**Background**

A warehouse operator stores pallets two deep in tall racking. It wants a driverless stand-up reach truck forklift that a person on board can also drive. The operator runs its own fleet and repairs it in its own workshop, so standstill costs it more than purchase does. This is a mid-priced product, built 300 times a year.

**Goals**

- Lift 1,450 kg, at a load centre of 610 mm, to a fork height of 10 m.
- Serve the second pallet in depth: the forks travel forward by at least 950 mm.
- Correct the load's sideways position by at least 80 mm each way.
- Raise the rated load at 0.25 m/s or faster throughout.
- Travel at 1.8 m/s or more driverless, and at 10 km/h or more with a driver, empty.
- Work a six-hour shift, then be ready for the next within ten minutes.
- Let the driver see the forks.

**Constraints**

- Pallets are 1,219 x 1,016 mm, entered with the forks parallel to the longer side. Their openings lie 17 to 108 mm over the floor. They must also be picked up from the floor.
- What enters a rack opening may stand at most 1,400 mm over the forks. The lowest beams leave 260 mm free over the floor, and the truck's front may run in under them.
- With the forks down and home: 4,900 mm high, 1,800 mm wide and 3,000 mm long at most.
- Empty mass, ready to work: 6,100 kg at most.
- People walk in the aisles: the truck must stop before them (ISO 3691-4). Brakes follow ISO 6292.
- With the rated load at full height it must stand on a 6 % slope in any direction.
- Dry indoor use on level concrete.
- Wearing parts must be replaceable with ordinary workshop tools.

# The design

### What 10 m and a second pallet demand

The worst case is the rated load at full height and full reach. Its centre then lies about 2.1 m ahead of the mast: 1,450 × 9.81 × 2.1 = 30 kN·m, or about 36 with forks and scissor. It lies 1.48 m ahead of the front wheels' pivot, so 21 kN·m tries to tip the truck. Both numbers shape everything below.

### Four choices that fix the layout

| Choice | Alternative | Why it loses |
|---|---|---|
| Three-stage mast, stages up to 4.32 m | Two stages | At the 4.9 m limit, stage and carriage add about 3.9 and 4.1 m: 8 m in all |
| Double scissor, 750 mm arms | Single scissor | Opened to the same 59°, 950 mm of reach needs 1,233 mm arms; folded, their top pins stand 1,506 mm over the forks, where 1,400 is allowed |
| Forks reach, mast stays | Mast rolls forward | The mast would meet the rack's beams |
| Lead-acid battery, 1,150 kg | Lithium, about 350 kg | The missing 800 kg, 1.12 m behind the front wheels, takes away 8.8 kN·m of counterweight |

The mast is one column, 190 mm left of centre. The driver stands on the right and looks past it. Each stage is two beams tied by plates in front and behind. That resists twist better than two separate uprights joined only by cross ties. The price is a load beside the column: 14.2 kN × 0.29 m = 4.1 kN·m with the forks shifted. The closest thrust rollers, 352 mm apart on the carriage, carry this as 11.7 kN; they are rated 30.

### Keeping three stages straight

Stages overlap by at least 930 mm at full lift. At full lift the carriage's top rollers have left their track, and its other two pairs stand 520 mm apart: 36 / 0.52 = 69 kN, or 35 kN a roller against 60 if both sides share it. The off-centre load puts more on the right side, and one roller alone would carry 69, over its rating; the split has to be worked out before release. Webs and tracks are 450 HB flats, welded together. The tracks are not machined; rollers come in grades of 0.5 mm on the diameter.

The main ram lifts stage 2, and two 95 kN leaf chains lift stage 3 twice as far. They hold load, carriage and stage 3, about 2,730 kg, so 13.4 kN each. A second cylinder on stage 3 lifts the carriage through one chain at 2:1. Fork height is 50 + 2 × 3,380 + 2 × 1,610 = 10,030 mm.

### A scissor that keeps the forks level

The fork frame hangs on pins level with the carriage's pivots, and below both, the arms' ends roll in upright tracks. The forks therefore keep their height while reaching. Two cylinders of 114 mm stroke give 1,070 mm. The arms hinge on hardened 42CrMo4 pins, 40 to 60 mm thick, in bought self-lubricating bronze bushes.

### What each axis needs and gets

| Axis | Needs | Has |
|---|---|---|
| Drive | 2 % × 68 kN × 0.165 m = 225 N·m | 22 N·m × 20:1, less losses: 410; 1,080 peak |
| Steer | 0.6 × 20 kN × 35 mm = 420 N·m (estimate) | 520 N·m |
| Main lift | about 59 kN | 4,536 mm² × 16 MPa = 72.6 kN |
| Free lift | 2 × 21 = 42 kN | 72.6 kN |
| Reach | about 36 kN, to be tested | 47 kN on the rod sides |
| Tilt | about 12 kN·m | 80 kN × 0.22 m = 17.7 kN·m |
| Side shift | (17 + 2 × 32) kN × 0.15 = 12 kN | 23.6 kN |

### Low legs, shared wheels

The side scanners look out over the toes, 179 mm above the floor, so the wheels must be small: 127 mm. If only half of the laden 6,950 kg rested in front, one wheel a side would carry 1,740 kg; the tyre is rated 1,600. Each side therefore has two wheels on a rocker. With the load fully out nearly the whole weight rests on these four. All of it would be 1,740 kg a wheel, again over the rating. The truck then only creeps, but the worst wheel's load, with ballast and the forks shifted, must be worked out and put to the tyre's maker. Drive wheel and caster share a rocking beam at the rear, so the truck follows the floor.

### How 300 a year is made

This volume pays for cutting programs and simple forming tools, but hardly for casting patterns.

| Pieces | Material | Process and what it asks |
|---|---|---|
| Chassis, base, carriage, frames | S355; the carriage's sides, bars, yoke and pivot cheeks S690, its flanges wear steel | Cut plate and sawn bar, welded; threads, fits and tracks masked for paint |
| Mast webs and tracks | Wear steel 450 HB | Sawn flats, the tracks' edges bevelled for welds |
| Scissor arms | Wear steel; front outer pair S355 | Cut; bores honed, after any welding |
| Pins, chain pulleys | 42CrMo4 | Turned; pins hardened and ground |
| Gear case, turntable, glands, pistons | Ductile iron | Machined from continuous-cast stock |
| Drive gears, pinions | 16MnCr5 | Hobbed, case-hardened |
| Side panels, doors | S235 | Cut, rolled where curved |
| Console, hood | ABS, 3 mm | Vacuum-formed, 4° draft |
| Shoulder, bolster, tank | HDPE, 4 mm | Rotationally moulded |
| Hose pulleys, slide pads | Acetal | Turned or cut |

Motors, bevel gearbox, slewing ring, caster, bearings, rollers, chains, forks, reach, tilt and shift cylinders, valves, controllers and sensors are bought.

### Lines that cross three stages and a scissor

Three pulleys behind stage 2 carry the free-lift hose, the carriage's two oil hoses and its two cables. From a clamp on stage 3 the last four go on over the free-lift crosshead. A valve block on the carriage then serves reach, tilt and shift, so only one pair of hoses climbs to it. Across the scissor, four hoses and a cable run over two drums and under an idler, which keeps their length within about 4.5 mm either way.

### Building and repairing it

Chassis first, then undercarriage, base frame, mast, forks and covers. The mast is assembled as a unit: stage 1 with its cylinder, stage 2, stage 3, free-lift cylinder, carriage with scissor, crosshead. For a new shift the left door and the gate below it lift off three shoulder screws each, and the battery rolls out over six rollers. The lift cylinders' glands unscrew from above with a face spanner. Scissor pivots, bushes, rollers and press-on tyres can be renewed; the welded tracks cannot, nor the welded studs that the tilt frame and the reach cylinders turn on.

### Verdict on the brief

| Target | Verdict |
|---|---|
| 1,450 kg to 10 m | Height met, 10,030 mm; strength missed at the carriage's corners until the fatigue of their welds is worked out; the loads on the carriage's rollers and the front wheels have to be worked out too, the rest tested |
| Reach 950 mm | Met, 1,070 |
| 1,400 mm over the forks | Met, 1,255 |
| Side correction 80 mm | Met, 100 each way clear of the toes; between them a pallet has only 42 |
| Lift 0.25 m/s | Met: 0.46 main, 0.32 free lift, 0.29 over the last metre |
| 1.8 m/s; 10 km/h | Met driverless, 2 m/s. With a driver 10.4 km/h, if the brakes pass their test at that speed |
| Pallets from the floor | Met on paper: 1,101 mm between the screw heads on the toes, 45 mm forks. The fork frame passes the left toe's screw head by only 2.5 mm, and its studs alone leave 1 mm of play, before weld tolerance: the head must be sunk or the frame narrowed |
| 260 mm under beams | Met: 235 at the scanner guards; the legs rise higher only behind the mast's front face |
| Height, width, length | Met: 4,400 of 4,900, 1,637 of 1,800, about 2,650 of 3,000 mm before ballast |
| 6,100 kg | Estimated 5,500 before ballast; to be weighed |
| ISO 6292 | To be tested: 11.67 kN is 21.6 % of the empty weight, where 12 km/h would ask 22.3. The controller therefore holds the driver to 10.4 km/h, which asks 19.3; at 6,100 kg the brakes should give 19.5. So thin a margin needs a pull test. With the rated load the limit is 8 km/h, which asks 14.9, where 11.67 / (7.55 × 9.81) = 15.8 % |
| 6 % slope | Missed on estimate: 4.5 % ahead, 5.6 % to the left; a tilt table must settle it. Ballast must hang behind the right rear corner, above the scanner's beam, as caster and driver fill the inside; the limits leave it 600 kg and 350 mm of length. Its size and the wheel loads have to be worked out |
| Stopping for people | To be tested: 2 × 0.3 + 2² / (2 × 1.5) = 1.9 m, in a 4 m field |
| Shift and changeover | To be tested: 80 % of 36 kWh allows 4.8 kW on average. The ten-minute change is to be timed; it needs a second battery and a roller stand, not in the model yet |
| View | To be tested |
| Workshop repair | Missed for the welded tracks of mast and scissor and the welded studs; the other wearing parts to be tested. Would the buyer accept changing a worn stage, carriage or fork frame whole? |
| Price | Not costed; parts and labour at 300 a year have to be priced |

One weak spot I can't accept yet. The carriage's worst corners reach an estimated 310 MPa, and a static test at 1.33 times the load would bring 412. S355 would yield there at 345, so the plates are S690, which is dearer but yields at 690. That doesn't spare their welds, whose fatigue has to be worked out. To limit the stability risk, the truck creeps at 0.3 m/s when raised and at 0.15 m/s with the scissor out. Two more stay open. The mast hides a sector from the navigation laser; whether the truck still finds its way is to be tested in the aisles. For the second pallet the toes run in under the rack, so its uprights must clear 1,449 mm there, and more if the left scanner guard goes in too. Do the buyer's racks allow that?

To the buyer: the model that follows still lacks the ballast. No truck should be released without it, nor before the fatigue of the carriage's welds and the loads on its rollers and the front wheels are worked out. Release also waits for your answers about the tracks, the studs and the uprights.

design.py (build123d, millimetres) builds the pieces and their assembly, and ends with product, the parts list, where each made piece names the folder of its shop programs. Its other words: bodies: what moves as one, the first standing still; joins: how the copies of a body hold; joints: a tree, each at 0 in the pose drawn; stops: copies that meet at the end of a range; loops: pins that close a linkage; couples: gears, screws, belts and cables; rolls: how it runs on the floor; cables: drawn only; order: each copy with the way it comes from, and how far; show: about six seconds of the product at work; along: threaded on before the wire is fixed; yearly: how many are made in a year; spec: the ratings, loads, sizes and flows of such a product; drives: what moves each axis; tools: tool points with their payload. Part 1 of 7:

FILE: design.py
"""Driverless stand-up reach truck: one offset three-stage mast column, a double scissor, 1,450 kg to 10 m."""

import cmath
import functools
import math

from build123d import *


# x runs from the rear of the skirt toward the forks, y to the truck's left, z up.
UP, DOWN, FRONT, REAR, LEFT, RIGHT = (0, 0, 1), (0, 0, -1), (1, 0, 0), (-1, 0, 0), (0, 1, 0), (0, -1, 0)
SIDES = (-1, 1)  # right, then left
VIA = "via"  # marks a point that lies on an arc between its neighbours

# Plate gauges, 3/16 to 1 1/2 inch
T5, T6, T8, T10, T13, T16, T19, T25, T32, T38 = 4.76, 6.35, 7.94, 9.53, 12.7, 15.88, 19.05, 25.4, 31.75, 38.1
PITCH = {4: 0.7, 5: 0.8, 6: 1, 8: 1.25, 10: 1.5, 12: 1.75, 16: 2, 20: 2.5}
FINE_PITCH, PORT_STUD = {14: 1.5, 18: 1.5, 27: 2}, {14: 11, 18: 14, 27: 18.5}  # ISO 6149 ports: pitch, and the length of a fitting's stud
PORT_SEAT, LEAD_IN = {14: (15.8, 2.4), 18: (19.8, 2.4), 27: (29.4, 3.1)}, 15  # ISO 6149-1 seat of the O-ring: mouth, depth; the angle of every cone that a seal enters
SHOULDER_SCREW = {8: (6, 11, 13, 5.5), 10: (8, 13, 16, 7), 12: (10, 16, 18, 9)}  # ISO 7379 by shoulder: thread and its length, head and its height
CLEAR = {4: 4.5, 5: 5.5, 6: 6.6, 8: 9, 10: 11, 12: 13.5, 16: 17.5, 20: 22}
SMALL_PORT, MID_PORT, BIG_PORT, BUTTON_D = 14, 18, 27, 18
REAR_WAY, FRONT_WAY, CABLE_WAY, LEAD_WAY = (58, T19), (58, T25), (38, T13), (25, T10)  # holes with rubber bushings: diameter, length of the bushing
EDGE_BREAK = 0.3  # ground off the cut edges that a hand meets, before painting; the pieces are drawn square

MAIN_STROKE, MAIN_UP = 3380, 2580
FREE_STROKE, FREE_UP = 1610, 1385  # of the ram; the carriage goes twice as far
REACH, SHIFT = 1070, 100
TILT_DOWN, TILT_UP, TILT_NOW = 3, 4, 1.5
FORK_LOW = 50

# Body
HALF, SEAM_X, DOOR_END, SEAM = 533, 430, 927, 3
PLAN = [(DOOR_END, -HALF), (52, -HALF, 155), (0, -180, 900), (0, 180, 900), (52, HALF, 155), (DOOR_END, HALF)]
SKIRT_LOW, SKIRT_TOP, SHOULDER_TOP = 80, 526, 1232
SKIRT_LINE = [(200, SKIRT_TOP), (446, 500, VIA), (930, 420)]
SHOULDER_LINE = [(1040, 1008), (640, 1153, VIA), (200, SHOULDER_TOP)]
ARCH_TOP, ARCH_REAR, ARCH_FRONT = 245, (107, 510), [(270, 245, 40), (375, 70)]
SKIRT_IN, PANEL_IN = HALF - T16, HALF - T5
REAR_WALL_X, FRONT_WALL_X, WALL_LOW, WALL_TOP, WALL_STEPS = 420, 880, 90, 1205, (550, 510)
BODY_FRONT = FRONT_WALL_X + T25
DECK_Z, SHELF_TOP, SHELF_X, LEDGE_W = 950, 1050, 812, 30
DECK_TOP, BAY_X = DECK_Z + T13, REAR_WALL_X + T19
FLOOR_Z, DIVIDER_Y, ENTRY_Y, MAT_T = 262, 61, -330, 8
FLOOR_TOP, HOOD_Z, DIVIDER_IN = FLOOR_Z + T25, WALL_TOP + T13, DIVIDER_Y - T19
VENTS, VENT_SIZE = [(256, 717 + 61 * k) for k in range(3)], (70, 20)
HANDLE_SLOT, HANDLE_SIZE = (653, 860), (138, 40)
DOOR_SCREWS = [(480, DECK_Z + T13 / 2), (830, DECK_Z + T13 / 2), (FRONT_WALL_X + T25 / 2, 540)]
BED_Z, BED_ROLLERS, BED_ROLLER, BED_AXLE = SKIRT_LOW + T19, [180 * (k - 2.5) for k in range(6)], (40, 300), (17, 360)  # the battery's roller bed; diameter and length
BATTERY_Z, BAY_MIDDLE = BED_Z + (BED_AXLE[0] + BED_ROLLER[0]) / 2, (BAY_X + FRONT_WALL_X) / 2
GUIDE, GUIDE_HEIGHTS = (6, 50, 1000), (260, 800)  # strips on both bulkheads leave the battery 6 of play
GATE_SCREWS = [(480, BED_Z + T19 / 2), (830, BED_Z + T19 / 2), (FRONT_WALL_X + 10, 370)]
GATE_PIN, GATE_LIFT, GATE_GRIP, DOOR_PIN, DOOR_LIFT = (12, 16), 40, (653, 390), (8, 6), 15  # the left door and the gate hang on shoulder screws, and lift off
PLUG_WINDOW, PLUG_NOTCH, BAY_LOUVRES = (690, 840, 974, 1046), (665, 810, 480), [(560, 990 + 19 * k) for k in range(5)]
LUG, LUG_HEIGHTS = 40, (620, 1150)
FAN_AT, FAN_PITCH, LOUVRE = (300, 1080), 105, (86, 10)
BAY_FAN_AT, BAY_FAN, BAY_FAN_PITCH, HORN_AT = (372, 1000), (60, 38), 50, (345, 720)
REAR_STOP = (ENTRY_Y - 35, 915)
SCANNER_SLOT, REAR_SCANNER = ((32, -390), (32, 390), (130, 166)), (68, -50)  # the slot runs from corner to corner, so that the beam sweeps the whole rear
BATTERY = (423, 975, 790)
PEDALS, PEDAL_SIZE = [(160, -110), (310, -110)], (144, 124)
COVER_X, COVER_LOW, COVER_TOP, COVER_R, COVER_SEAM_Z = 1220, 282, 850, 32, 660
BAY_SLOT, BAY_SLOT_SIZE = (-130, 920), (80, 32)
NOSE_LINE = [(COVER_X - COVER_R - 2, COVER_TOP), (1130, 940, VIA)]
BOLSTER = [(908, 860, 22), (908, 1165, 30), (1050, 1100, 200), (1185, 860, 22)]
BOLSTER_W, BOLSTER_SCREWS = 96, [(970, 920), (1080, 920)]
SHOULDER_CREST = [(10, 1418), (170, 1460, VIA), (445, 1312)]
SHOULDER_SCREWS, SHOULDER_Y, SHOULDER_WING, BACK_PAD = [(90, -390), (370, -472)], -415, 135, (205, REAR_WALL_X - 8, 880, 1180)
SHELL_T, ROTO_T, RIVET_NUT_D, MOUNT_NUT_D, MOUNT_STUD, WASHER_T = 3, 4, 7, 13, 14, 1.6
CONSOLE_X, CONSOLE_FLANGE, CONSOLE_CREST = (441, 840), 22, [(430, 1312), (660, 1283, VIA), (850, 1200)]
CONSOLE_WELLS = [((640, 270), (196, 340), 1195), ((675, -160), (150, 400), 1205)]  # tray and control well: centre, size, floor
TRAY_RIBS, TRAY_RIB = [(CONSOLE_WELLS[0][0][0] + 55 * k, 370) for k in (-1, 0, 1)], (20, 90, 10)
CONSOLE_SCREWS = [(x, y) for x in (CONSOLE_X[0] + 10, CONSOLE_X[1] - 10) for y in (-330, 330)]  # turned from above with a key 300 long
HANDLE_AT, CONSOLE_BUTTONS = (675, -40), [(675, -290), (675, -220), (675, -160)]  # stop, key and reset
HOOD_Y, HOOD_CREST, HOOD_DISH = 160, [(0, 1335), (220, 1340, VIA), (445, 1312)], ((235, 330), (210, 170), 1290)
HOOD_SCREWS, TILLER_AT = [(185, 330), (285, 330)], (330, 103)

# Undercarriage, caster and drive unit
ROCK_Z, ROCK, ROCK_X, ROCK_SHIM = 170, 1, (150, 416.75), 3  # the shims take up what the welded hanger strays
CASTER_AT, CASTER_TRAIL, CASTER_D, CASTER_TOP, CASTER_BOLTS = (260, -345), 50, 180, 220, (120, 168)
CASTER_BRAKE_D = 150
ROCK_STOP, LEFT_STOP_Y = (30, 80), 494  # blocks: one under the floor over the caster, one on the bulkhead over the drive plate; 43 and 16 kN
RISER_Y, DRIVE_PLATE_Z = 72, 420
STEER_AT, TYRE_D, TYRE_W, RIM_D, WHEEL_Y = (226, 290), 330, 140, 270, -15
HUB_Y, HUB_PILOT, HUB_PCD, RIM_WEB = 30, 80, 120, 20
GEAR_M, PINION_TEETH, GEAR_TEETH, BEVEL_RATIO, GEAR_Z, GEAR_W = 2, 24, 72, 40 / 6, 356, 30
GEAR_Y, MOTOR_SHAFT, BEVEL_SHAFT, BACKLASH = GEAR_M * (PINION_TEETH + GEAR_TEETH) / 2, 24, 30, 0.15
GEAR_ROOMS = (GEAR_M * (GEAR_TEETH + 2) + 6, GEAR_M * (PINION_TEETH + 2) + 16, BEVEL_SHAFT + 14)  # round the gear, the pinion and the shaft
CASE_Z, CASE_H, CASE_FLOOR, CASE_R, CASE_HALF, CASE_BACK = 338, 55, 12, 182, 112, -70
OIL_PLUG_AT, CASE_DOWELS = (CASE_HALF, 50, 33), [(s * 100, 112) for s in SIDES]
TYRE_GRIP = 0.1  # the tyre's band grips by 0.4
BOX_BOLTS, CASE_BOLTS = [(s * x, y) for x, y in ((98, 78), (85, 135)) for s in SIDES], [(s * 85, -45) for s in SIDES]
TABLE_Z, TABLE_T, NECK_OD, NECK_ID, MOTOR_PILOT, MOTOR_PCD = CASE_Z + CASE_H, 19, 282, 226, 110, 200
MOTOR_Z, MOTOR_H, BRAKE_H, BRAKE_D, BRAKE_PCD = TABLE_Z + TABLE_T, 378, 55, 176, 152
SLEW_Z, SLEW_H, SLEW_D, SLEW_PCD, RING_RECESS = 450, 40, (230, 290, 356), (256, 330), 3
SLEW_DOWEL_ANGLE, SLEW_DOWEL_OUT, DOWEL_SLOT = 150, 12, (10, 8.02)  # the dowels are pressed into the outer ring; one enters a hole in the drive plate, the other a slot that points at it
RING_M, RING_TEETH, STEER_TEETH, RING_W, STEER_SHAFT, STEER_ANGLE = 3, 110, 18, 25, 20, 47
STEER_GAP = RING_M * (RING_TEETH + STEER_TEETH) / 2
STEER_MOTOR = (STEER_GAP * math.cos(math.radians(STEER_ANGLE)), STEER_GAP * math.sin(math.radians(STEER_ANGLE)))
STEER_PINION_Z, STEER_PINION_W = SLEW_Z + SLEW_H - 1.5, RING_W + 3
STEER_TURN = STEER_ANGLE * (1 + RING_TEETH / STEER_TEETH) + 180 + 180 / STEER_TEETH  # brings its teeth into mesh
STEER_POSTS, STEER_PLATE_Z, STEER_PCD, STEER_PILOT, POST_SPIGOT, STEER_WASHER_T = [(175, 104), (112, 196)], 526, 72, 44, (18, 10), 3
KEYS = {20: (6, 2.8), 24: (8, 3.3), 30: (8, 3.3)}  # DIN 6885 keyways by shaft: width, depth in the hub
KEY_PLAY = 0.07  # the hubs' keyways are broached D10, so that they take their keys once they are hardened
CIRCLIPS = {20: (19, 1.2), 24: (22.9, 1.2), 30: (28.6, 1.5)}  # DIN 471 by shaft: groove, thickness

# Base frame and outriggers
BASE_Z, BEAM_TOP, POST_Y, POST_TOP = 45, 205, (-290, 500), 1000
BASE_TOP, BASE_Y = BASE_Z + T25, (POST_Y[0] + T32, POST_Y[1])
BASE_BOLTS, POST_LUG, POST_BOLT_Z = [(-150, 140), (430, 140)], (T38, 60, 70), 915
POST_BOLTS = [(BASE_Y[0] + POST_LUG[1] / 2, POST_BOLT_Z), (BASE_Y[1] - POST_LUG[1] / 2, POST_BOLT_Z)]
TUBE_AT, TUBE_D, LEG_Y, LEG_W = (1075, 190), 200, 582, 3 * T38
LEG = [(965, 30, 30), (965, 300, 105), (1185, 300, 105), (1185, 110, 75), (1600, 110), (1600, 30)]
TOE = [(1400, 30), (1400, 110), (1540, 110), (1590, 130), (1915, 130), (1915, 15), (1650, 15), (1610, 30)]
TOE_TOP, TOE_TIP, TOE_W, NOSE_MITRE = 130, 1950, LEG_W + 2 * (T10 + T13), 40
LOAD_WHEEL_X, LOAD_WHEEL_D, LOAD_HUB_D, LOAD_WHEEL_W = (1712, 1846), 127, 100, 107
ROCKER_AT, ROCKER_SWING, WHEEL_PLATE_END = (sum(LOAD_WHEEL_X) / 2, 108), 3, 1670  # each pair of wheels shares its load on a rocker
AXLE_D, AXLE_HEAD, BEARING_D, BEARING_W, BEARING_RACE = 25, 36, 62, 17, 36.6  # ball bearing 6305
AXLE_SHORT, ROCKER_PIN_SHORT = 1.5, 3.5  # each ends inside its plate, so that its washer clamps even where the rolled plates come thin
GUARD_X, GUARD_Z, GUARD_OUT, GUARD_W, GUARD_SLOT = (1030, 1293), (60, 235), 122, 130, (-15, 162, 196)
SCANNER, SCANNER_PITCH = (102, 112, 152), 70
TANK_SHELF_Z, TANK, TANK_X, TANK_R, TANK_GAP = TUBE_AT[1] + TUBE_D / 2, (290, 227, 556), 917, 22, 3  # 33 litres, of which the rams take 23
SUCTION_AT, TANK_PORT_D, TANK_FITTING_H, FILTER_AT, FILTER_D, FILTER_HEAD = (1005, -405), 40, 24, (1125, -368), 50, (70, 56)
FILTER_SCREWS = [(FILTER_AT[0], FILTER_AT[1] + s * 44) for s in SIDES]
STRAP_XS, STRAP_W, STRAP_T = (958, 1172), 16, 0.8
COVER_SIDE_SCREWS, COVER_FRONT_SCREWS = [(x, TANK_SHELF_Z + T13 / 2) for x in (990, 1140)], [(POST_Y[0] + T32 / 2, z) for z in (400, 720)]

# Mast; y counts from its own centre, z from the foot of each stage
MAST_Y, STAGE_L, STAGE_LOW = 190, 3940, 80
LONG_L = 4320
STAGE_LS = (LONG_L, LONG_L, STAGE_L)
WEB_T, FLANGE_T, FLANGE_W, TRACK = 12, 17, 26, 124
WELD_BEVEL, TRACK_LEAD = 6, (2, 10)  # the weld that fills the bevels is left out
WEB_D = TRACK + 2 * FLANGE_T
WEB_X, WEB_Y, WEB_GAP = (1014, 1057, 1083), (47, 89, 131), 30
TRACK_X = tuple(x + WEB_D / 2 for x in WEB_X)
ROLLER_D, ROLLER_W, ROLLER_BORE, ROLLER_END, ROLLER_CUT, ROLLER_HOLE, SPIGOT = 123, 24, 45, 70, 140, 40, 24
THRUST_END, THRUST_X, THRUST_PITCH, THRUST_BLOCK, THRUST_W = 154, (1114, 1149), 58, (76, 40), 40  # 630 apart at full lift, where they carry 11 kN with the load shifted right
STAGE1_FRONT, STAGE1_REAR, STAGE2_FRONT, STAGE3_FRONT_T = (19, 142, 4060), (30, 140, 4060), (12, 2 * (WEB_Y[1] - FLANGE_W), 4105), 10
STAGE2_FRONT_X, STAGE2_BEVEL, STAGE3_FRONT_X, STAGE3_HALF = 1194, (4, 7), 1233, WEB_Y[2] - FLANGE_W
PORT_GAP, BOLT_GAP = 66, (3800, 3866)  # left open in the backs: a spanner reaches the main cylinder's port, and a key its bracket's bolts
FOOT_HOLE, WALL_SLOT, LIFTING_LUG = (70, 24), ((1045, 3640), (22, 36)), (825, 2890, 3120)
STAGE1_BACK_X, STAGE2_BACK_X, STAGE3_BACK_X, BACK_R, NOTCH_H, TOP_NOTCH_H = WEB_X[0] - STAGE1_REAR[0], 968, 915, 26, 1060, 130
STAGE2_BACK = [(WEB_X[1], -103), (STAGE2_BACK_X, -103, BACK_R), (STAGE2_BACK_X, 78, BACK_R), (WEB_X[1] - 3.7, 123)]
STAGE3_BACK = [(WEB_X[2], -143), (STAGE3_BACK_X, -143, BACK_R), (STAGE3_BACK_X, 75, BACK_R), (1000, 143, BACK_R), (WEB_X[2], 143)]
STAGE2_NOTCH, STAGE3_NOTCH, PIPE_NOTCH_H = ((1000, -103), (1000, 95)), ((945, -143), (950, 103)), 45
STAGE2_SWEEPS, STAGE3_SWEEPS, SWEEP_DROPS, SWEEP_RS, SWEEP_END = (48, 48), (48, 34), (600, 70), (180, 16), 12  # of the notches' corners: depths right and left, start and crest under the top, radii, end
MAST_BOLT_Z, MAST_BOLT_Y, MAST_BLOCK = (172, 1000), 22, (90, 60)
ANCHOR_WINDOW, ANCHOR_Z, CHAIN_Y, CHAIN_D, SIGHT_HOLE = (96, 110, 440), 235, 16, 18, (1058, 42)
ANCHOR_BLOCK, ANCHOR_FACE = (35, ANCHOR_WINDOW[0], 80), 1244
MAIN_X, HEAD_X, HEAD_R, HEAD_Z, HEAD_RISE = 1118, 1135.5, 87.5, 4064, 95
HEAD_HALF, PULLEY_W, RAM_SEAT, RAM_PIN_Z, HEAD_SCREW_Y, HEAD_SHIM = 44, 62, 28, 13, 25, 2.5
HEAD_PULLEY_W, HEAD_TREAD_W = 66, 29  # for two leaf chains ISO 4347 LH1234 (BL634)
RAM_PIN_D, RAM_PIN_L, CHAIN_WINDOW, GRUB_L = 10, 80, (32, 64), 20
HOSE_PULLEY_Y, HOSE_PULLEYS, HOSE_X = -33, [(4215, 85), (4040, 68), (3905, 50)], 946  # height, radius of the run
HOSE_DS, HOSE_CLAMP_Z, HOSE_CLAMP_H, PULLEY_BOLT = (18, 12, 12), 40, 23, (10, 30)
HOSE_CLAMP_SCREWS = [(HOSE_X - 7, -65), (HOSE_X + 11, -65)]
SWITCH_LEAD_X, SWITCH_LEAD_D = HOSE_X + 9, 5  # the reach switch's lead runs beside the mast cable
FREE_X, FREE_R, FREE_HOSE_R, FREE_RISES, FOOT_Z = 980, 65, 90, (85, 258), 30
BARREL_D, BARREL_WALL, RAM_D, BASE_H, BASE_SPIGOT, PISTON_L = 89, 6.5, 70, 55, 15, 140
COLLAR_D, COLLAR_H, GLAND_H, GLAND_THREAD, GLAND_L, GLAND_PITCH = 92, 70, 55, 85, 40, 2
GLAND_BORE, SPANNER_PCD, RAM_LEAD = RAM_D + 0.6, 82, (3, 30)  # only the guide ring touches the ram; its ends are coned for the seals: width, angle
PISTON_LAND, NECK_D, STOP_TUBE_L = 45, 74, 370  # the neck, and on the main ram a tube, end the stroke before the piston comes near a weld
BASE_PORT, SPOT_FACE, BREATHER_AT, PISTON_THREAD, PORT_FITTING_L = (5 - BARREL_D / 2, 0, BASE_H / 2), 40, (-COLLAR_D / 2, 0, 23), 30, 19
GLAND_RING, GLAND_LAND = (-4.65, 2.65, GLAND_THREAD - 3.2), 7  # O-ring groove: height, width, diameter; the plain bore that it seals in
SQUEEZE = 1  # of a seal, on each diameter
PISTON_SEAL = (14, 22.5, 64)  # groove: height, width, diameter
SEAL_GROOVES = [(-32, 15, 73), (12, 9, 80), (33, 5, 78)]  # guide ring, rod seal and wiper: height, width, diameter
FREE_Y, FREE_TAB_X, FREE_TAB_Z, FREE_ANCHOR_Z = -(143 + T13 + BARREL_D / 2), 1045, 1793, 1805
MAIN_ANCHOR_Z, MAIN_ANCHOR_SCREW_Y, LIFT_PIPE_X = 3830, 36, 952
BRACKET_BOLTS = [(s * MAIN_ANCHOR_SCREW_Y, MAIN_ANCHOR_Z + T25 / 2) for s in SIDES]
BRACKET_BOLT, BRACKET_FLOAT, BRACKET_PLAY = (12, 20), 3, 0.5  # shoulder screws in slots steady the main barrel, and let it rise and sink with load and heat

# Carriage and scissor; z counts from the top of the fork blades
CARRIAGE_Y, CARRIAGE_Z, CARRIAGE_FRONT = WEB_Y[2] + WEB_T + WEB_GAP, (210, 1075), 1272
YOKE_X, YOKE_Y, YOKE_R, YOKE_THROAT_X, YOKE_THROAT_R = 1400, 262, 80, 1250, 13
RELIEF_DEPTH, RELIEF_ZS, RELIEF_R = 28, (642, 675, 780, 990), 60  # in the sides' front edges: where it starts, bottoms, rises and ends
CARRIAGE_ROLLERS, CARRIAGE_BARS, CARRIAGE_BAR = (160, 680, 940), (250, 425, 600, 1035), (25, 80)
CARRIAGE_THRUST = (CARRIAGE_ROLLERS[0] + THRUST_END - ROLLER_END, CARRIAGE_ROLLERS[1] - THRUST_END + ROLLER_END)
STOP_SCREW_Z, CARRIAGE_STOP, OVERRUN = 280, (60, 50, 25), 10  # a screw's head meets a block on stage 3 before the middle rollers can leave their track
PIVOT_X, PIVOT_Z, ARM_L, ARM_W, ARM_END, FOLDED = 1150, 1020, 750, 104, 42, 110
PIN_D, BUSH_D, BUSH_FLANGE, RUN_FIT, PRESS_FIT, CAP_T = 40, 48, 3, 0.08, 0.07, 8
SHEAVE_D, SHEAVE_W, SHEAVE_RACE, SEAT_FIT = 68, 38, 51, 0.02  # the chain pulleys' bearing SL04 5008
PIVOT_D, CENTRE_D, BUSH_WALL, WIDE_FIT, WIDE_CAP_D = 50, 60, 4, 0.12, 76  # the pins that carry 70 and 100 kN at full reach
STRAP_BLOCK, STRAP_BLOCK_AT, CENTRE_EYE_D = 70, 85, 84  # a strap holds the centre pin's far end, so that it cannot tilt in its bush
DRUM_Y, DRUM_R, DRUM_GROOVE, DRUM_W, DRUM_HUB, DRUM_RIM, DRUM_SEAT = 368, 45, 42, 48, (50, 16), 10, 52  # the hoses' drums on the scissor's two right end pins
IDLER_AT, IDLER_POST_D, IDLER_BOLT = (-28, -276), 32, (12, 40)  # on the rear outer arm, where the hoses' run keeps its length to 4.5 either way over the whole reach
LANE_Y, LANE_PITCH, LANE_DS = DRUM_Y + DRUM_HUB[1] + DRUM_W / 2, 8.2, (8, 8, 8, 8, 5)  # four hoses and the camera's cable, clamped with 12 of stretch
LINE_CLAMP, LINE_CLAMP_PITCH, LINE_CLAMP_ZS = (30, 66, 20), 54, (600, 800)
INNER_Y = 232
OUTER_Y = INNER_Y + T32 + BUSH_FLANGE + 0.25
JOURNAL_L = T32 + BUSH_FLANGE + 0.5  # the end play is set with shims under the caps
ARM_ROLLER_D, ARM_ROLLER_W, ARM_ROLLER_OFF, TRACK_HALF, TRACK_TOP = 90, 32, 5, 45.4, 850  # the track bars also stiffen the carriage's sides along their relief
ARM_DROP = math.sqrt(ARM_L**2 - FOLDED**2)
FOLD_ANGLE, OPEN_ANGLE = (math.degrees(math.asin(w / ARM_L)) for w in (FOLDED, FOLDED + REACH / 2))
TIE_W, REAR_TIE, FRONT_TIES = 190, (220, 25), (-170, 170)  # cross plates: along the arm, ahead of it
FLANGE_X, STUD_COLLAR = PIVOT_X - TRACK_HALF - T19, 15
REACH_BASE, REACH_EYE, REACH_BORE, REACH_ROD = (1050, 930), 34.6, 50, 25
REACH_Y = OUTER_Y + T32 + STUD_COLLAR + JOURNAL_L / 2
STRAP_Y = REACH_Y + JOURNAL_L / 2
SWITCH_L, SWITCH_GAP, REACH_SWITCH, LOW_SWITCH, LOW_BRACKET_X = 95, 6, (1128, 280, 800), (478, 660), 1005  # one sees the folded arm, the other the carriage up to 400 of lift
VALVE_BLOCK, VALVE_BLOCK_Y, VALVE_SCREWS = (110, 120, 150), -322, [(280, 250), (280, 330)]
VALVE_Y, VALVE_ZS, VALVE_MODULE = -20, (25, 75, 125), ((0, 30), (100, 56, 35))  # shift, tilt and reach
VALVE_GALLERIES, VALVE_SERVICES, VALVE_LANDS, VALVE_BORE = (-27, 36), (-12, 20), [(34.5, 39), (48, 70), (79.5, 84.5)], 12.5  # pressure and return; each valve's two ports; the depths at which it seals between them
FRAME_X, FRAME_Y, FRAME_Z, FRAME_STUD_PCD = PIVOT_X + 2 * FOLDED, 339, (56, 215, 1255), 95
FRAME_PLAY = 1  # at the shoulder of each of the fork frame's studs, for what the weldment strays
FRAME_BACK, FRAME_FACE, FRAME_RAIL_W = FRAME_X - TRACK_HALF - T19, FRAME_X + TRACK_HALF, 30
FRAME_WINDOWS, FRAME_LOW_X, FRAME_LOW_H, FRAME_RIB, FRAME_WAY = [(290, 440), (640, 1165)], 1342, 148, (60, 16), (1310, 130)

# Tilt frame, shifter and forks; y counts from the truck's centre
TILT_X, TILT_Z, TILT_LUG_Y, TILT_ARM, TILT_RAM_Y, TILT_PCD = 1408, 350, 250, 220, 60, 120
TILT_PIN, TILT_PIN_L, TILT_BORE, TILT_ROD, TILT_NOSE, TILT_VALVE = (TILT_X, TILT_Z - TILT_ARM), 81, 80, 40, 55, 75
TILT_FLOAT = 2  # the right hanger locates the tilt frame; the left one has so much more room each way on its stud
SHIFTER_X, SHIFTER_HALF, SHIFTER_Z, LIP_H = 1514, 420, (31, 438), 13  # ISO 2328 class 2: 407 high, 16 mm lips
HOOK, LOW_HOOK_W, HOOK_L, PAD, PAD_SCREWS, PAD_WEAR = (65, 30, 8), 60, 760, (22, 700, 6), (-300, 0, 300), 1
TILT_PLATE_X, TILT_HALF, TILT_PLATE_Z, TILT_WINDOW = SHIFTER_X - HOOK[0] + HOOK[2] + PAD[2] + 0.3, 390, (53, 410.75), (300, 175, 295)
SHIFT_AXIS, SHIFT_BOLTS, SHIFT_BORE, SHIFT_ROD, PAD_NIPPLES = (1480, 235), (-335, 100), 50, 25, (-150, 150)
PALLET_CAMERA_Y, PALLET_CAMERA, CAMERA_DROP = 150, (36, 120, 30), 40  # under the pallet's deck, looking through it beside the left fork
CAMERA_LOW = SHIFTER_Z[0] - CAMERA_DROP - PALLET_CAMERA[2]
ROD_SCREWS = [(SHIFT_BOLTS[1], SHIFT_AXIS[1] + s * 16) for s in SIDES]
FORK_Y, FORK_W, FORK_T, FORK_L, FORK_H, NOTCH_PITCH = 292, 100, 45, 1070, 520, 73
FORK_BACK, FORK_JAW = SHIFTER_X + T16, 17  # the hooks' opening, for the 16 mm lips of ISO 2328 class 2
FORK_FACE = FORK_BACK + FORK_T
REST_X, REST_BARS, REST_SLATS, REST_SCREWS, REST_TOP = (1533, 1565), (560, 895, 1230), 6, (180, 380), 1235
PALLET, PALLET_DROP, LOAD_H, HEEL_R = (1219, 1016, 141), 108, 1005, 10

# Overhead guard and what it carries
ROOF_Z, ROOF_X, POST, FRONT_POST_X, FRONT_POST_Y = (2350, 2430), (60, 902), 60, 872, 445
ROOF_IN = FRONT_POST_Y + POST / 2
ROOF_RAIL = [(ROOF_X[1], -ROOF_IN - T10), (ROOF_X[0], -ROOF_IN - T10, 110), (ROOF_X[0], ROOF_IN + T10, 110), (ROOF_X[1], ROOF_IN + T10)]
ROOF_TUBES, SLAT_YS = (215, FRONT_POST_X - POST), [-385 + 110 * k for k in range(8)]
REAR_POST_AT, REAR_POST_LEAN, FOOT, FOOT_PITCH = (155, 98), 3, (150, POST), 116
HEAD_BRACKET_X, HEAD_BRACKET_HALF, HEAD_FLOOR = (60, 440), 135, 2505
HEAD_BOX_X, HEAD_BOX, HEAD_BOX_H, LAMP_AT, LASER_X = 205, 230, 257, (230, 2657), 382
LID_SCREWS, BEACON_AT = [(HEAD_BOX_X + s * (HEAD_BOX - 10 - LUG) / 2, 0) for s in SIDES], (155, 2466)
LASER_RISE, LASER_BEAM, SCAN_SLOT = 82, 125, (200, T19)  # the laser looks astern through slots in the box
GROMMET_D, GROMMET_DROP = 14, 50
DISPLAY_Z, CAMERA_Z, FAN_Z, POST_LAMP_Z, SPOT_AT = 1640, 2170, 1935, 1480, (435, SLAT_YS[2])
LIDAR_SCREWS, BEACON_SCREWS, SENSOR_WAY = (-54, 54), (-70, 70), 13
PANE_X, PANE_T, PANE_HALF, PANE_Z = 842, 6, FRONT_POST_Y - POST / 2 - 3, (1080, 2345)  # glass between the driver and the mast
PANE_LUG, PANE_HOLE, PANE_PAD, PANE_SLEEVE_D = (70, LUG), 18, (32, 4), 10  # the glass floats in rubber, 38 from its edge
PANE_SCREWS = [(s * (FRONT_POST_Y - POST / 2 - PANE_LUG[0] + LUG / 2), z) for s in SIDES for z in (1180, 1710, 2240)]

# Units on the deck (x, y) and on the divider (x, z): centre and size
PUMP_X, PUMP_Z, PUMP_MOTOR_Y, PUMP_FEET, PUMP_PCD = 592, DECK_TOP + 105, (-360, -20), (108, 90), 106
MANIFOLD_AT, MANIFOLD, MANIFOLD_SCREWS, MANIFOLD_VALVES = (765, -250), (80, 240, 90), [(-28, -105), (28, 105)], (-75, -25, 25, 75)  # lowering, carriage, free lift, main lift
MANIFOLD_IN, MANIFOLD_OUT, LIFT_VALVE_BORE, LIFT_VALVE_LAND = 53, 22, 23, (47, 56)  # heights of the pressure gallery and of the outlets; the depth at which a valve seals between them
DECK_UNITS = {"Pump controller": ((590, 115), (230, 165, 60)), "Traction controller": ((590, 295), (230, 165, 60)), "Steering controller": ((560, 450), (170, 100, 55)),
              "Contactor": ((765, 0), (80, 70, 75)), "Fuse block": ((765, 290), (80, 120, 45)), "Battery plug": ((758, 385), (100, 60, 55))}
CONTACTOR_STEP, FUSED_STUDS = 85, [(10, -40), (-10, 40), (-12, 21)]  # the fuse block's outlets of 50 A, 20 A and 10 A
MAIN_LEAD, LEAD_PLUG, LEAD_PITCH, LEAD_Z, SOCKET_ROW = 17, (76, 45, 48), 40, 1000, 30  # 95 mm2; the battery's half of the plug
WALL_UNITS = {"Computer": ((220, 1090), (260, 180, 60)), "Safety controller": ((130, 900), (150, 120, 55)), "Converter": ((310, 900), (160, 120, 50))}
BOARD_AT, BOARD, BOARD_LIFT = (220, 720), (160, 100, 1.6), 10
BOARD_HOLES = [(u, v) for u in (-74, 0, 74) for v in (-44, 44)]
BOARD_ROWS = {38: ("supply", "computer", "auxiliary", "driver's fan", "fan", "safety controller"), -38: ("contactors", "brake", "brake driver", "channel 1", "channel 2", "read-back")}
BOARD_PLUGS = {name: (u, v) for v, row in BOARD_ROWS.items() for u, name in zip((-56, -36, -16, 16, 36, 56), row)}
REAR_WALL_WAYS, FRONT_WALL_WAYS = [(205, 995), (295, 1022), (450, 1015), (100, 1000)], [(y, 996) for y in (-405, -332, 272, 355, 420)]
ENCODERS, ENCODER, POST_WAY, STOP_WAY = [(1090, 432), (995, 432)], (90, 80, 75), (945, 250), (68, -385)  # the carriage's, and the third stage's
SHELF_WAY, HEAD_WAY, ANTENNA_AT = (FRONT_POST_X - 8, -FRONT_POST_Y), (HEAD_BOX_X, 80), (HEAD_BOX_X - 60, 60)


# ---------------------------------------------------------------- sketches and features
def trace(corners, closed=False):
    """Straights and arcs (start, heading, length, curvature) through corners (x, y), (x, y, radius) or (x, y, VIA)."""
    z, stops = [complex(*c[:2]) for c in corners], []
    for k, corner in enumerate(corners):
        a, b, c = z[k - 1], z[k], z[(k + 1) % len(z)]
        if len(corner) == 2:
            stops.append((b, 1, 0, 0))
            continue
        turn = cmath.phase((c - b) / (b - a))
        if corner[2] == VIA:
            curve = 2 * math.sin(turn) / abs(c - a)
            stops.append((a, (c - a) / abs(c - a) * cmath.exp(-1j * turn), 2 * turn / curve, curve))
        else:
            heading = (b - a) / abs(b - a)
            stops.append((b - heading * corner[2] * math.tan(abs(turn) / 2), heading, corner[2] * abs(turn), math.copysign(1 / corner[2], turn)))
    runs = []
    for stop, after in zip(stops, stops[1:] + stops[:1] * closed):
        here = spot(stop, stop[2])
        runs += [stop] * (stop[2] > 0)
        if abs(after[0] - here) > 1e-6:
            runs.append((here, (after[0] - here) / abs(after[0] - here), abs(after[0] - here), 0))
    return runs


def spot(run, s, inset=0):
    """The point s along a run, inset to its right."""
    start, heading, _, curve = run
    swing = cmath.exp(1j * curve * s)
    return start + heading * ((swing - 1) / (1j * curve) if curve else s) - 1j * heading * swing * inset


def station(runs, point):
    """How far along the runs they come nearest to a point."""
    p, found, behind = complex(*point), [], 0
    for run in runs:
        start, heading, length, curve = run
        centre = start + 1j * heading / curve if curve else 0
        s = min(max(cmath.phase((p - centre) / (start - centre)) / curve if curve else ((p - start) / heading).real, 0), length)
        found.append((abs(spot(run, s) - p), behind + s))
        behind += length
    return min(found)[1]


def curves(runs, inset=0, first=0, last=math.inf):
    edges, behind = [], 0
    for run in runs:
        a, b = max(first - behind, 0), min(last - behind, run[2])
        if b - a > 1e-6:
            p, m, q = ((v.real, v.imag) for v in (spot(run, s, inset) for s in (a, (a + b) / 2, b)))
            edges.append(Edge.make_three_point_arc(p, m, q) if run[3] else Edge.make_line(p, q))
        behind += run[2]
    return edges


def facing_up(edges):
    face = Face(Wire(edges))
    if face.normal_at().Z > 0:
        return face
    back = lambda e: Edge.make_line(e @ 1, e @ 0) if e.geom_type == GeomType.LINE else Edge.make_three_point_arc(e @ 1, e @ 0.5, e @ 0)
    return Face(Wire([back(e) for e in face.outer_wire().order_edges()[::-1]]))


def outline(corners, inset=0):
    """A sketch through corners. One that is inset runs clockwise and has every corner rounded."""
    return facing_up(curves(trace(corners, True), inset))


def strip(corners, thickness, start=None, end=None, inset=0):
    """The section of a bent sheet that lies to the right of its corners' line, between two points on it."""
    runs = trace(corners)
    span = (station(runs, start) if start else 0, station(runs, end) if end else math.inf)
    outer, inner = curves(runs, inset, *span), curves(runs, inset + thickness, *span)
    return facing_up([*outer, Edge.make_line(outer[-1] @ 1, inner[-1] @ 1), *inner[::-1], Edge.make_line(inner[0] @ 0, outer[0] @ 0)])


def inside_of(corners, inset):
    """What lies right of an open line, closed by its chord."""
    edges = curves(trace(corners), inset)
    return facing_up([*edges, Edge.make_line(edges[-1] @ 1, edges[0] @ 0)])


def rect(x0, x1, y0, y1, r=0):
    return outline([(x, y, r) if r else (x, y) for x, y in ((x0, y0), (x1, y0), (x1, y1), (x0, y1))])


def pad(centre, size, r=0):
    return rect(centre[0] - size[0] / 2, centre[0] + size[0] / 2, centre[1] - size[1] / 2, centre[1] + size[1] / 2, r)


def slot(centre, size):
    return pad(centre, size, min(size) / 2)


def disc(d, centre=(0, 0)):
    return Face(Wire.make_circle(d / 2, Plane((*centre, 0))))


def hexagon(across_flats):
    return outline(circle_of(6, across_flats / math.cos(math.pi / 6)))


def circle_of(count, d, first=0, centre=(0, 0)):
    return [(centre[0] + d / 2 * math.cos(a), centre[1] + d / 2 * math.sin(a)) for a in (math.radians(first + 360 * k / count) for k in range(count))]


def corners_of(centre, size):
    return [(centre[0] + a * size[0] / 2, centre[1] + b * size[1] / 2) for a, b in ((-1, -1), (1, 1), (1, -1), (-1, 1))]


def feet_of(centre, size):
    """The two diagonal screw holes of a boxed unit."""
    return corners_of(centre, (size[0] - 16, size[1] - 16))[:2]


def teeth(module, count):
    """An involute spur gear of 20 degrees, with a tooth on +x."""
    pitch, alpha = module * count / 2, math.radians(20)
    base, tip, root = pitch * math.cos(alpha), pitch + module, pitch - 1.25 * module
    involute = lambda a: math.tan(a) - a
    half = lambda r: (math.pi * module / 2 - BACKLASH) / (2 * pitch) + involute(alpha) - involute(math.acos(min(base / r, 1)))
    low, corners = max(base, root), []
    rising = [(root,)] * (low > root) + [(low,), (low + (tip - low) * 0.4, VIA), (tip,)]
    for k in range(count):
        for way, flank in ((-1, rising), (1, rising[::-1])):
            for r, *mark in flank:
                p = cmath.rect(r, 2 * math.pi * k / count + way * half(r))
                corners.append((p.real, p.imag, *mark))
    return outline(corners)


def side(y):
    """The plane for a sketch in (x, z); what is extruded from it runs toward -y."""
    return Plane.XZ.offset(-y).location


def flank(s, y, thickness):
    """The plane for a plate in (x, z) whose inner face lies y from the centre on side s."""
    return side(y + thickness if s > 0 else -y)


def across(x):
    """The plane for a sketch in (y, z); what is extruded from it runs toward +x."""
    return Plane.YZ.offset(x).location


def level(z):
    return Pos(0, 0, z)


def at(point, way=UP, x=None):
    """A place whose z axis points along way."""
    return Plane(tuple(point), x_dir=x or (LEFT if abs(way[0]) > 0.9 else FRONT), z_dir=way).location


def boss(sketch, low, high, plane=Location(), **how):
    """Extrudes a sketch between two heights over its plane."""
    extrude(plane * level(low) * sketch, high - low, **how)


def pocket(sketch, low=-3000, high=3000, plane=Location()):
    boss(sketch, low, high, plane, mode=Mode.SUBTRACT)


def keep(sketch, plane=Location()):
    boss(sketch, -3000, 3000, plane, mode=Mode.INTERSECT)


def turned(profile, plane=Location(), **how):
    """Revolves corners (radius, z) about the plane's z axis."""
    revolve(plane * side(0) * outline(profile), Axis.Z.located(plane), **how)


def holes(d, points, way=UP, depth=None):
    """Holes in faces that look along way; without a depth they go right through."""
    with Locations(*[at((*p, 0)[:3], way) for p in points]):
        Hole(d / 2, depth)


def tapped(d, points, way, depth, pitch=None):
    """Blind tapped holes, drilled three pitches deeper than their thread."""
    pitch = pitch or PITCH[d]
    holes(d, points, way, depth)
    holes(round(d - pitch + 0.01, 1), points, way, depth + 3 * pitch)


def drilled(table):
    """The holes of a hydraulic block: (drill, ream, tap or seat; diameter, mouths, way, depth)."""
    for kind, d, points, way, depth in table:
        if kind == "tap":
            tapped(d, points, way, depth, FINE_PITCH.get(d))
            continue
        r = d / 2 - depth * math.tan(math.radians(LEAD_IN)) * (kind == "seat")
        for p in points:
            turned([(0, 1), (d / 2, 1), *[(d / 2, 0)] * (kind == "seat"), (r, -depth), (0, -depth - 0.6 * r)], at(p, way), mode=Mode.SUBTRACT)


def ports(d, points, way):
    """ISO 6149 ports with the O-ring's conical seat, as rows of a block's holes."""
    return ("seat", PORT_SEAT[d][0], points, way, PORT_SEAT[d][1]), ("tap", d, points, way, PORT_STUD[d] + 2)


def sunk(d, points, way=UP, below=0):
    """Countersinks for ISO 10642 heads, which may lie below the face."""
    with Locations(*[at(p, way) for p in points]):
        CounterSinkHole(CLEAR[d] / 2, 1.12 * d + 0.1 + below, counter_sink_angle=90)


def keyhole(centre, d, lift):
    """Hangs a plate on a shoulder screw, whose head passes once the plate is lifted."""
    pocket(slot((centre[0], centre[1] - lift / 2), (d + 1, d + lift)))
    pocket(disc(SHOULDER_SCREW[d][2] + 2, (centre[0], centre[1] - lift)))


def keyway(d):
    return KEYS[d][0] + KEY_PLAY, KEYS[d][1]


def keyed_bore(d):
    width, depth = keyway(d)
    holes(d, [(0, 0)])
    pocket(rect(0, d / 2 + depth, -width / 2, width / 2))


def keyed_seat(d, length, place):
    """A gear's seat that rises from a shoulder, with its key and the groove of its circlip."""
    (width, depth), (root, t), r = KEYS[d], CIRCLIPS[d], d / 2 - 0.01
    turned([(0, 0), (r, 0), (r, length), (root / 2, length), (root / 2, length + t + 0.1), (r, length + t + 0.1), (r, length + 3.5), (r - 0.5, length + 4), (0, length + 4)], place)
    boss(rect(0, d / 2 + depth - 0.2, 0.02 - width / 2, width / 2 - 0.02), 2, length - 2, place)


def stud(d, length):
    """The threaded stud of a bought fitting, pointing to -z."""
    boss(disc(d), -length, 0)


def top_edges(part):
    """The edges between a body's drafted walls and its crown."""
    walls = {e for f in part.faces() if abs(f.normal_at().Z) < 0.2 for e in f.edges()}
    return [e for f in part.faces() if f.normal_at().Z > 0.2 for e in f.edges() if e in walls]


def edges_at(part, z):
    return [e for e in part.edges() if abs(e.bounding_box().min.Z - z) < 0.01 and abs(e.bounding_box().max.Z - z) < 0.01]


# ---------------------------------------------------------------- stock and standard parts
def flat_bar(w, h, length):
    with BuildPart() as p:
        boss(pad((0, 0), (w, h)), 0, length)
    return p.part


def round_tube(d, bore, length):
    with BuildPart() as p:
        boss(disc(d), 0, length)
        holes(bore, [(0, 0)])
    return p.part


def box_section(width, wall, low, high):
    boss(pad((0, 0), (width, width), 2 * wall), low, high)
    pocket(pad((0, 0), (width - 2 * wall, width - 2 * wall), wall), low, high)


@functools.cache
def fastener(name):
    """A screw or nut by its standard and size; a screw bears on z = 0 and points to -z."""
    kind, size = name.split()
    d, length = [float(v) for v in (size[1:] + "x0").split("x")[:2]]
    flats = {6: 10, 8: 13, 10: 16, 12: 18, 16: 24, 20: 30}.get(d)
    with BuildPart() as p:
        if kind == "ISO4032":
            boss(hexagon(flats), 0, {12: 10.8, 16: 14.8}[d])
            holes(d, [(0, 0)])
        elif kind == "ISO4017":
            boss(hexagon(flats), 0, {8: 5.3, 10: 6.4, 12: 7.5, 16: 10, 20: 12.5}[d])
            stud(d, length)
        elif kind == "ISO4762":
            boss(disc({4: 7, 5: 8.5}.get(d, flats)), 0, d)
            stud(d, length)
            pocket(hexagon(0.8 * d), 0.45 * d, d)
        elif kind == "ISO7380":
            turned([(0, -length), (d / 2, -length), (d / 2, 0), (0.875 * d, 0), (0.875 * d, 0.08 * d), (0.66 * d, 0.38 * d, VIA), (0.38 * d, 0.55 * d), (0, 0.55 * d)])
            pocket(hexagon(0.62 * d), 0.2 * d, d)
        elif kind == "ISO10642":
            turned([(0, -length), (d / 2, -length), (d / 2, -0.62 * d), (1.12 * d, 0), (0, 0)])
            pocket(hexagon(0.62 * d), -0.38 * d, 0)
        elif kind == "ISO4026":
            stud(d, length)
            pocket(hexagon(0.5 * d), -0.5 * d, 0)
        elif kind == "ROD":
            stud(d, length)
    return p.part


def dowel(d, length):  # ISO 2338 m6
    with BuildPart() as p:
        turned([(0, 0), (0.4 * d, 0), (d / 2, 0.1 * d), (d / 2, length - 0.1 * d), (0.4 * d, length), (0, length)])
    return p.part


def shoulder_screw(d, length):
    thread_d, thread_l, head, height = SHOULDER_SCREW[d]
    with BuildPart() as p:
        turned([(0, -thread_l), (thread_d / 2, -thread_l), (thread_d / 2, 0), (d / 2, 0), (d / 2, length), (head / 2, length), (head / 2, length + height), (0, length + height)])
        pocket(hexagon(d / 2), length + 2, length + height)
    return p.part


def make_button_nut():
    with BuildPart() as p:
        boss(hexagon(24), 0, 6)
        holes(BUTTON_D, [(0, 0)])
    return p.part


def make_washer():
    return round_tube(12, 6.4, WASHER_T)


def make_steer_washer():
    return round_tube(24, 13, STEER_WASHER_T)


def rivet_nut(d, hole, length):
    with BuildPart() as p:
        stud(hole + 0.04, length)
        holes(d, [(0, 0)])
    return p.part


def make_rivet_nut():
    return rivet_nut(5, RIVET_NUT_D, 13)


def make_mount_nut():
    return rivet_nut(10, MOUNT_NUT_D, 17)


def bushing(d, length):
    """A rubber bushing for a hole of diameter d; its lip lies on z = 0."""
    r = d / 2
    with BuildPart() as p:
        turned([(r - 2, -length), (r - 0.5, -length), (r + 0.3, 1.5 - length), (r + 0.3, 0), (r + 3, 0), (r + 3, 2), (r - 2, 2)])
    return p.part


def make_grease_nipple():
    with BuildPart() as p:
        stud(6, 6)
        boss(hexagon(7), 0, 3)
        turned([(0, 3), (2.4, 3), (2.4, 5.5), (3.25, 7), (2, 9.5), (0, 9.5)])
    return p.part


def make_oil_plug():
    with BuildPart() as p:
        stud(12, 9)
        boss(disc(17), 0, 4)
        pocket(hexagon(6), -2, 4)
    return p.part


def circlip(d):
    root, t = CIRCLIPS[d]
    with BuildPart() as p:
        boss(disc(1.26 * root, (0.03 * root, 0)), 0, t)
        boss(pad((-root / 2 - 1.8, 0), (4.4, 10), 2), 0, t)
        holes(root, [(0, 0)])
        holes(2, [(-root / 2 - 2, s * 3) for s in SIDES])
        pocket(rect(-root, 0, -1, 1))
    return p.part


def make_grommet():
    r = GROMMET_D / 2
    with BuildPart() as p:
        turned([(3, -8), (r - 0.5, -8), (r + 0.6, -5), (r, -5), (r, 0), (r + 2, 0), (r + 2, 2), (3, 2)])
    return p.part


# ---------------------------------------------------------------- chassis
def side_band(gap):
    """The yellow band of the body's side, from the skirt's edge up to the shoulder."""
    low = [(x, z + gap, *mark) for x, z, *mark in SKIRT_LINE]
    return outline([(-50, SKIRT_TOP + gap), *low, (SHOULDER_LINE[0][0], low[-1][1]), *SHOULDER_LINE, (-50, SHOULDER_TOP)])


def above_skirt():
    return outline([*SKIRT_LINE, (SKIRT_LINE[-1][0], 600), (SKIRT_LINE[0][0], 600)])


def on_plan(point):
    """The place on the body's skin nearest to a point (x, y, z), with its z axis pointing outward."""
    runs = trace(PLAN)
    s = station(runs, point[:2])
    for run in runs:
        if s <= run[2]:
            p, out = spot(run, s), spot(run, s, -1) - spot(run, s)
            return at((p.real, p.imag, point[2]), (out.real, out.imag, 0), UP)
        s -= run[2]

def make_skirt():
    with BuildPart() as p:
        boss(strip(PLAN, T16, end=(SEAM_X, HALF)), SKIRT_LOW, SKIRT_TOP)
        pocket(above_skirt(), plane=side(0))
        pocket(outline([(200, 70), (200, ARCH_TOP), *ARCH_FRONT]), plane=side(0))
        pocket(strip(PLAN, T16 + 2, (201, -HALF), (ARCH_REAR[0], -ARCH_REAR[1]), -1), 0, ARCH_TOP)
        pocket(strip(PLAN, T16 + 2, ARCH_REAR, (201, HALF), -1), 0, ARCH_TOP)
        pocket(strip(PLAN, T16 + 2, (22, ENTRY_Y), (0, DIVIDER_IN), -1), FLOOR_TOP, SHOULDER_TOP)  # entry step
        pocket(strip(PLAN, T16 + 2, *SCANNER_SLOT[:2], -1), 0, SCANNER_SLOT[2][1])
    return p.part


def make_kick_bar():  # closes the skirt under the rear scanner's slot
    with BuildPart() as p:
        boss(strip(PLAN, T16, *SCANNER_SLOT[:2]), SKIRT_LOW, SCANNER_SLOT[2][0])
    return p.part


def make_battery_gate():  # 19 kg with its spacer
    with BuildPart() as p:
        boss(rect(SEAM_X + SEAM, BODY_FRONT - 1, SKIRT_LOW, SKIRT_TOP), 0, T13)
        pocket(above_skirt())
        pocket(slot(GATE_GRIP, HANDLE_SIZE))
        for centre in GATE_SCREWS:
            keyhole(centre, GATE_PIN[0], GATE_LIFT)
    return p.part


def make_battery_spacer():
    return flat_bar(28, 20, 360)


def make_battery_guide():
    return flat_bar(*GUIDE)


def bed_plate():
    boss(rect(BAY_X, FRONT_WALL_X, -SKIRT_IN, SKIRT_IN), 0, T19)
    for y in BED_ROLLERS:
        pocket(pad((BAY_MIDDLE, y), (BED_ROLLER[1] + 4, BED_ROLLER[0] + 6), 3))


def make_battery_floor():
    with BuildPart() as p:
        bed_plate()
    return p.part


def make_roller_frame():  # its slots hold the rollers' axles, which lie on the floor
    with BuildPart() as p:
        bed_plate()
        for y in BED_ROLLERS:
            pocket(pad((BAY_MIDDLE, y), (BED_AXLE[1] + 2, BED_AXLE[0] + 0.6), 1))
        tapped(10, [(x, SKIRT_IN, T19 / 2) for x, _ in GATE_SCREWS[:2]], LEFT, 20)
    return p.part


def make_battery_roller():  # its axle and its turning shell are one piece here
    with BuildPart() as p:
        for d, length in (BED_ROLLER, BED_AXLE):
            boss(disc(d), -length / 2, length / 2)
    return p.part


def bulkhead(step, top):
    right = [(SKIRT_IN, WALL_LOW), (SKIRT_IN, step), (PANEL_IN, step), (PANEL_IN, top)]
    return outline([*right, *[(-y, z) for y, z in right[::-1]]])


def bay_fan_screws():
    return corners_of(BAY_FAN_AT, (BAY_FAN_PITCH, BAY_FAN_PITCH))[:2]


def make_rear_bulkhead():
    with BuildPart() as p:
        boss(bulkhead(WALL_STEPS[0], WALL_TOP), 0, T19)
        holes(BAY_FAN[0] - 4, [BAY_FAN_AT])
        tapped(4, bay_fan_screws(), DOWN, 14)
        holes(REAR_WAY[0], REAR_WALL_WAYS)
        holes(PIN_D + 0.3, [(0, ROCK_Z)])
    return p.part


def make_front_bulkhead():
    with BuildPart() as p:
        boss(bulkhead(WALL_STEPS[1], SHELF_TOP - T16), 0, T25)
        holes(FRONT_WAY[0], FRONT_WALL_WAYS)
        holes(20, BASE_BOLTS + POST_BOLTS)
        pocket(slot(BAY_SLOT, BAY_SLOT_SIZE))
        holes(CLEAR[16], [(MAST_Y + s * MAST_BOLT_Y, MAST_BOLT_Z[1]) for s in SIDES])
        pocket(slot((MAST_Y, MAST_BOLT_Z[0]), (2 * MAST_BOLT_Y + 40, 40)))  # takes the lower bolts' heads out of the battery's way
        for s in SIDES:
            tapped(6, [(s * PANEL_IN, DOOR_SCREWS[2][1], T25 / 2)], (s, 0, 0), 14)
        tapped(10, [(SKIRT_IN, GATE_SCREWS[2][1], GATE_SCREWS[2][0] - FRONT_WALL_X)], FRONT, 20)
    return p.part


def contactor_places():
    (x, y), _ = DECK_UNITS["Contactor"]
    return [(x, y + k * CONTACTOR_STEP) for k in range(3)]


def deck_screws():
    units = [unit for name, unit in DECK_UNITS.items() if name != "Contactor"] + [(c, DECK_UNITS["Contactor"][1]) for c in contactor_places()]
    return [p for unit in units for p in feet_of(*unit)]


def pump_feet():
    return corners_of((PUMP_X, sum(PUMP_MOTOR_Y) / 2), (2 * PUMP_FEET[0], 2 * PUMP_FEET[1]))


def manifold_screws():
    return [(MANIFOLD_AT[0] + x, MANIFOLD_AT[1] + y) for x, y in MANIFOLD_SCREWS]


def make_deck():
    with BuildPart() as p:
        boss(rect(BAY_X, FRONT_WALL_X, -PANEL_IN, PANEL_IN), 0, T13)
        pocket(rect(*PLUG_NOTCH, HALF + 30, 20))  # open to the side, so that the leads leave with the battery
        holes(6, deck_screws())
        holes(10, pump_feet())
        holes(8, manifold_screws())
        for s in SIDES:
            tapped(6, [(x, s * PANEL_IN, T13 / 2) for x, _ in DOOR_SCREWS[:2]], (0, s, 0), 14)
    return p.part


def front_foot_screws():
    return [(FRONT_POST_X, s * FRONT_POST_Y + k * FOOT_PITCH / 2) for s in SIDES for k in SIDES]


def rear_foot_screws():
    return [(REAR_POST_AT[0] + k * FOOT_PITCH / 2, REAR_POST_AT[1]) for k in SIDES]


def make_front_shelf():
    with BuildPart() as p:
        boss(rect(SHELF_X, BODY_FRONT, -PANEL_IN, PANEL_IN), 0, T16)
        holes(6, CONSOLE_SCREWS[2:])
        holes(12, front_foot_screws())
        holes(LEAD_WAY[0], [SHELF_WAY])
    return p.part


def make_console_ledge():
    with BuildPart() as p:
        boss(rect(BAY_X, BAY_X + LEDGE_W, -SKIRT_IN, SKIRT_IN), 0, T13)
        holes(6, CONSOLE_SCREWS[:2])
    return p.part


def scanner_screws(centre):
    return [(centre[0], centre[1] + s * SCANNER_PITCH / 2) for s in SIDES]


def pedal_screws():
    return [p for centre in PEDALS for p in feet_of(centre, PEDAL_SIZE)]


def make_operator_floor():
    with BuildPart() as p:
        boss(inside_of(PLAN, T16 + 0.05), 0, T25)
        keep(rect(0, REAR_WALL_X, -HALF, DIVIDER_Y))
        tapped(6, [(*q, T25) for q in pedal_screws()], UP, 12)
        holes(LEAD_WAY[0], PEDALS + [STOP_WAY])
        sunk(6, [(*q, T25) for q in scanner_screws(REAR_SCANNER)])
    return p.part


def make_floor_mat():
    with BuildPart() as p:
        boss(inside_of(PLAN, T16 + 4), 0, MAT_T)
        keep(rect(0, REAR_WALL_X - 3, -HALF, DIVIDER_IN - 3))
        pocket(rect(PEDALS[0][0] - 76, PEDALS[1][0] + 76, PEDALS[0][1] - 66, PEDALS[0][1] + 66, 14))
        holes(14, [(80 + 44 * i, y) for i in range(8) for y in (-300, -256, -212, -10, 24)] + [STOP_WAY])
    return p.part


def board_screws():
    return [(BOARD_AT[0] + u, BOARD_AT[1] + v) for u, v in BOARD_HOLES]


def wall_screws():
    return [p for centre, size in WALL_UNITS.values() for p in feet_of(centre, (size[0], 32 - size[1]))]


def horn_screws():
    return [(HORN_AT[0], HORN_AT[1] + s * 48) for s in SIDES]


def make_divider():
    with BuildPart() as p:
        boss(outline([(T16, FLOOR_TOP), (REAR_WALL_X, FLOOR_TOP), (REAR_WALL_X, WALL_TOP), (T5, WALL_TOP), (T5, SKIRT_TOP + 1), (T16, SKIRT_TOP + 1)]), 0, T19)
        tapped(6, wall_screws() + horn_screws(), DOWN, 11)
        tapped(4, board_screws(), DOWN, 11)
    return p.part


def make_hood_plate():
    with BuildPart() as p:
        boss(inside_of(PLAN, T5 + 1), 0, T13)
        keep(rect(0, BAY_X, DIVIDER_IN, HALF))
        holes(6, HOOD_SCREWS + feet_of(TILLER_AT, (100, 100)))
        holes(12, rear_foot_screws())
        holes(CABLE_WAY[0], [REAR_POST_AT, TILLER_AT])
    return p.part


def make_shoulder_shelf():
    with BuildPart() as p:
        boss(inside_of(PLAN, T5 + 0.2), 0, T5)
        keep(outline([(0, -HALF), (REAR_WALL_X, -HALF), (REAR_WALL_X, SHOULDER_Y), (SHOULDER_WING, SHOULDER_Y, 30), (SHOULDER_WING, ENTRY_Y, 50), (0, ENTRY_Y)]))
        holes(CLEAR[5], SHOULDER_SCREWS)
    return p.part


def make_pad_plate():  # carries the back pad a little proud of the shoulder
    with BuildPart() as p:
        x, _, z, _ = BACK_PAD
        boss(outline([(x - 5, z - 5, 35), (REAR_WALL_X, z - 5), (REAR_WALL_X, WALL_TOP - T5), (x - 5, WALL_TOP - T5)]), 0, T5)
    return p.part


def make_screw_lug():
    with BuildPart() as p:
        boss(pad((0, 0), (LUG, LUG)), 0, T10)
        holes(6, [(0, 0)])
    return p.part


def make_rock_hanger():
    with BuildPart() as p:
        boss(outline([(-100, FLOOR_Z), (-32, ROCK_Z - 45, 40), (42, ROCK_Z - 45, 40), (DIVIDER_Y, FLOOR_Z)]), 0, T19)
        holes(PIN_D + 0.3, [(0, ROCK_Z)])
    return p.part


def make_rock_stop():
    with BuildPart() as p:
        boss(pad((0, 0), ROCK_STOP), 0, T13)
    return p.part


# ---------------------------------------------------------------- panels and covers
def make_rear_panel():
    with BuildPart() as p:
        boss(strip(PLAN, T5, (SEAM_X, -HALF), (22, ENTRY_Y)), 400, SHOULDER_TOP + 10)
        keep(side_band(0.05), side(0))
        for centre in VENTS:
            pocket(slot(centre, VENT_SIZE), -20, 20, side(-HALF))
        pocket(disc(BUTTON_D + 0.5), -20, 20, on_plan((27, *REAR_STOP)))
    return p.part
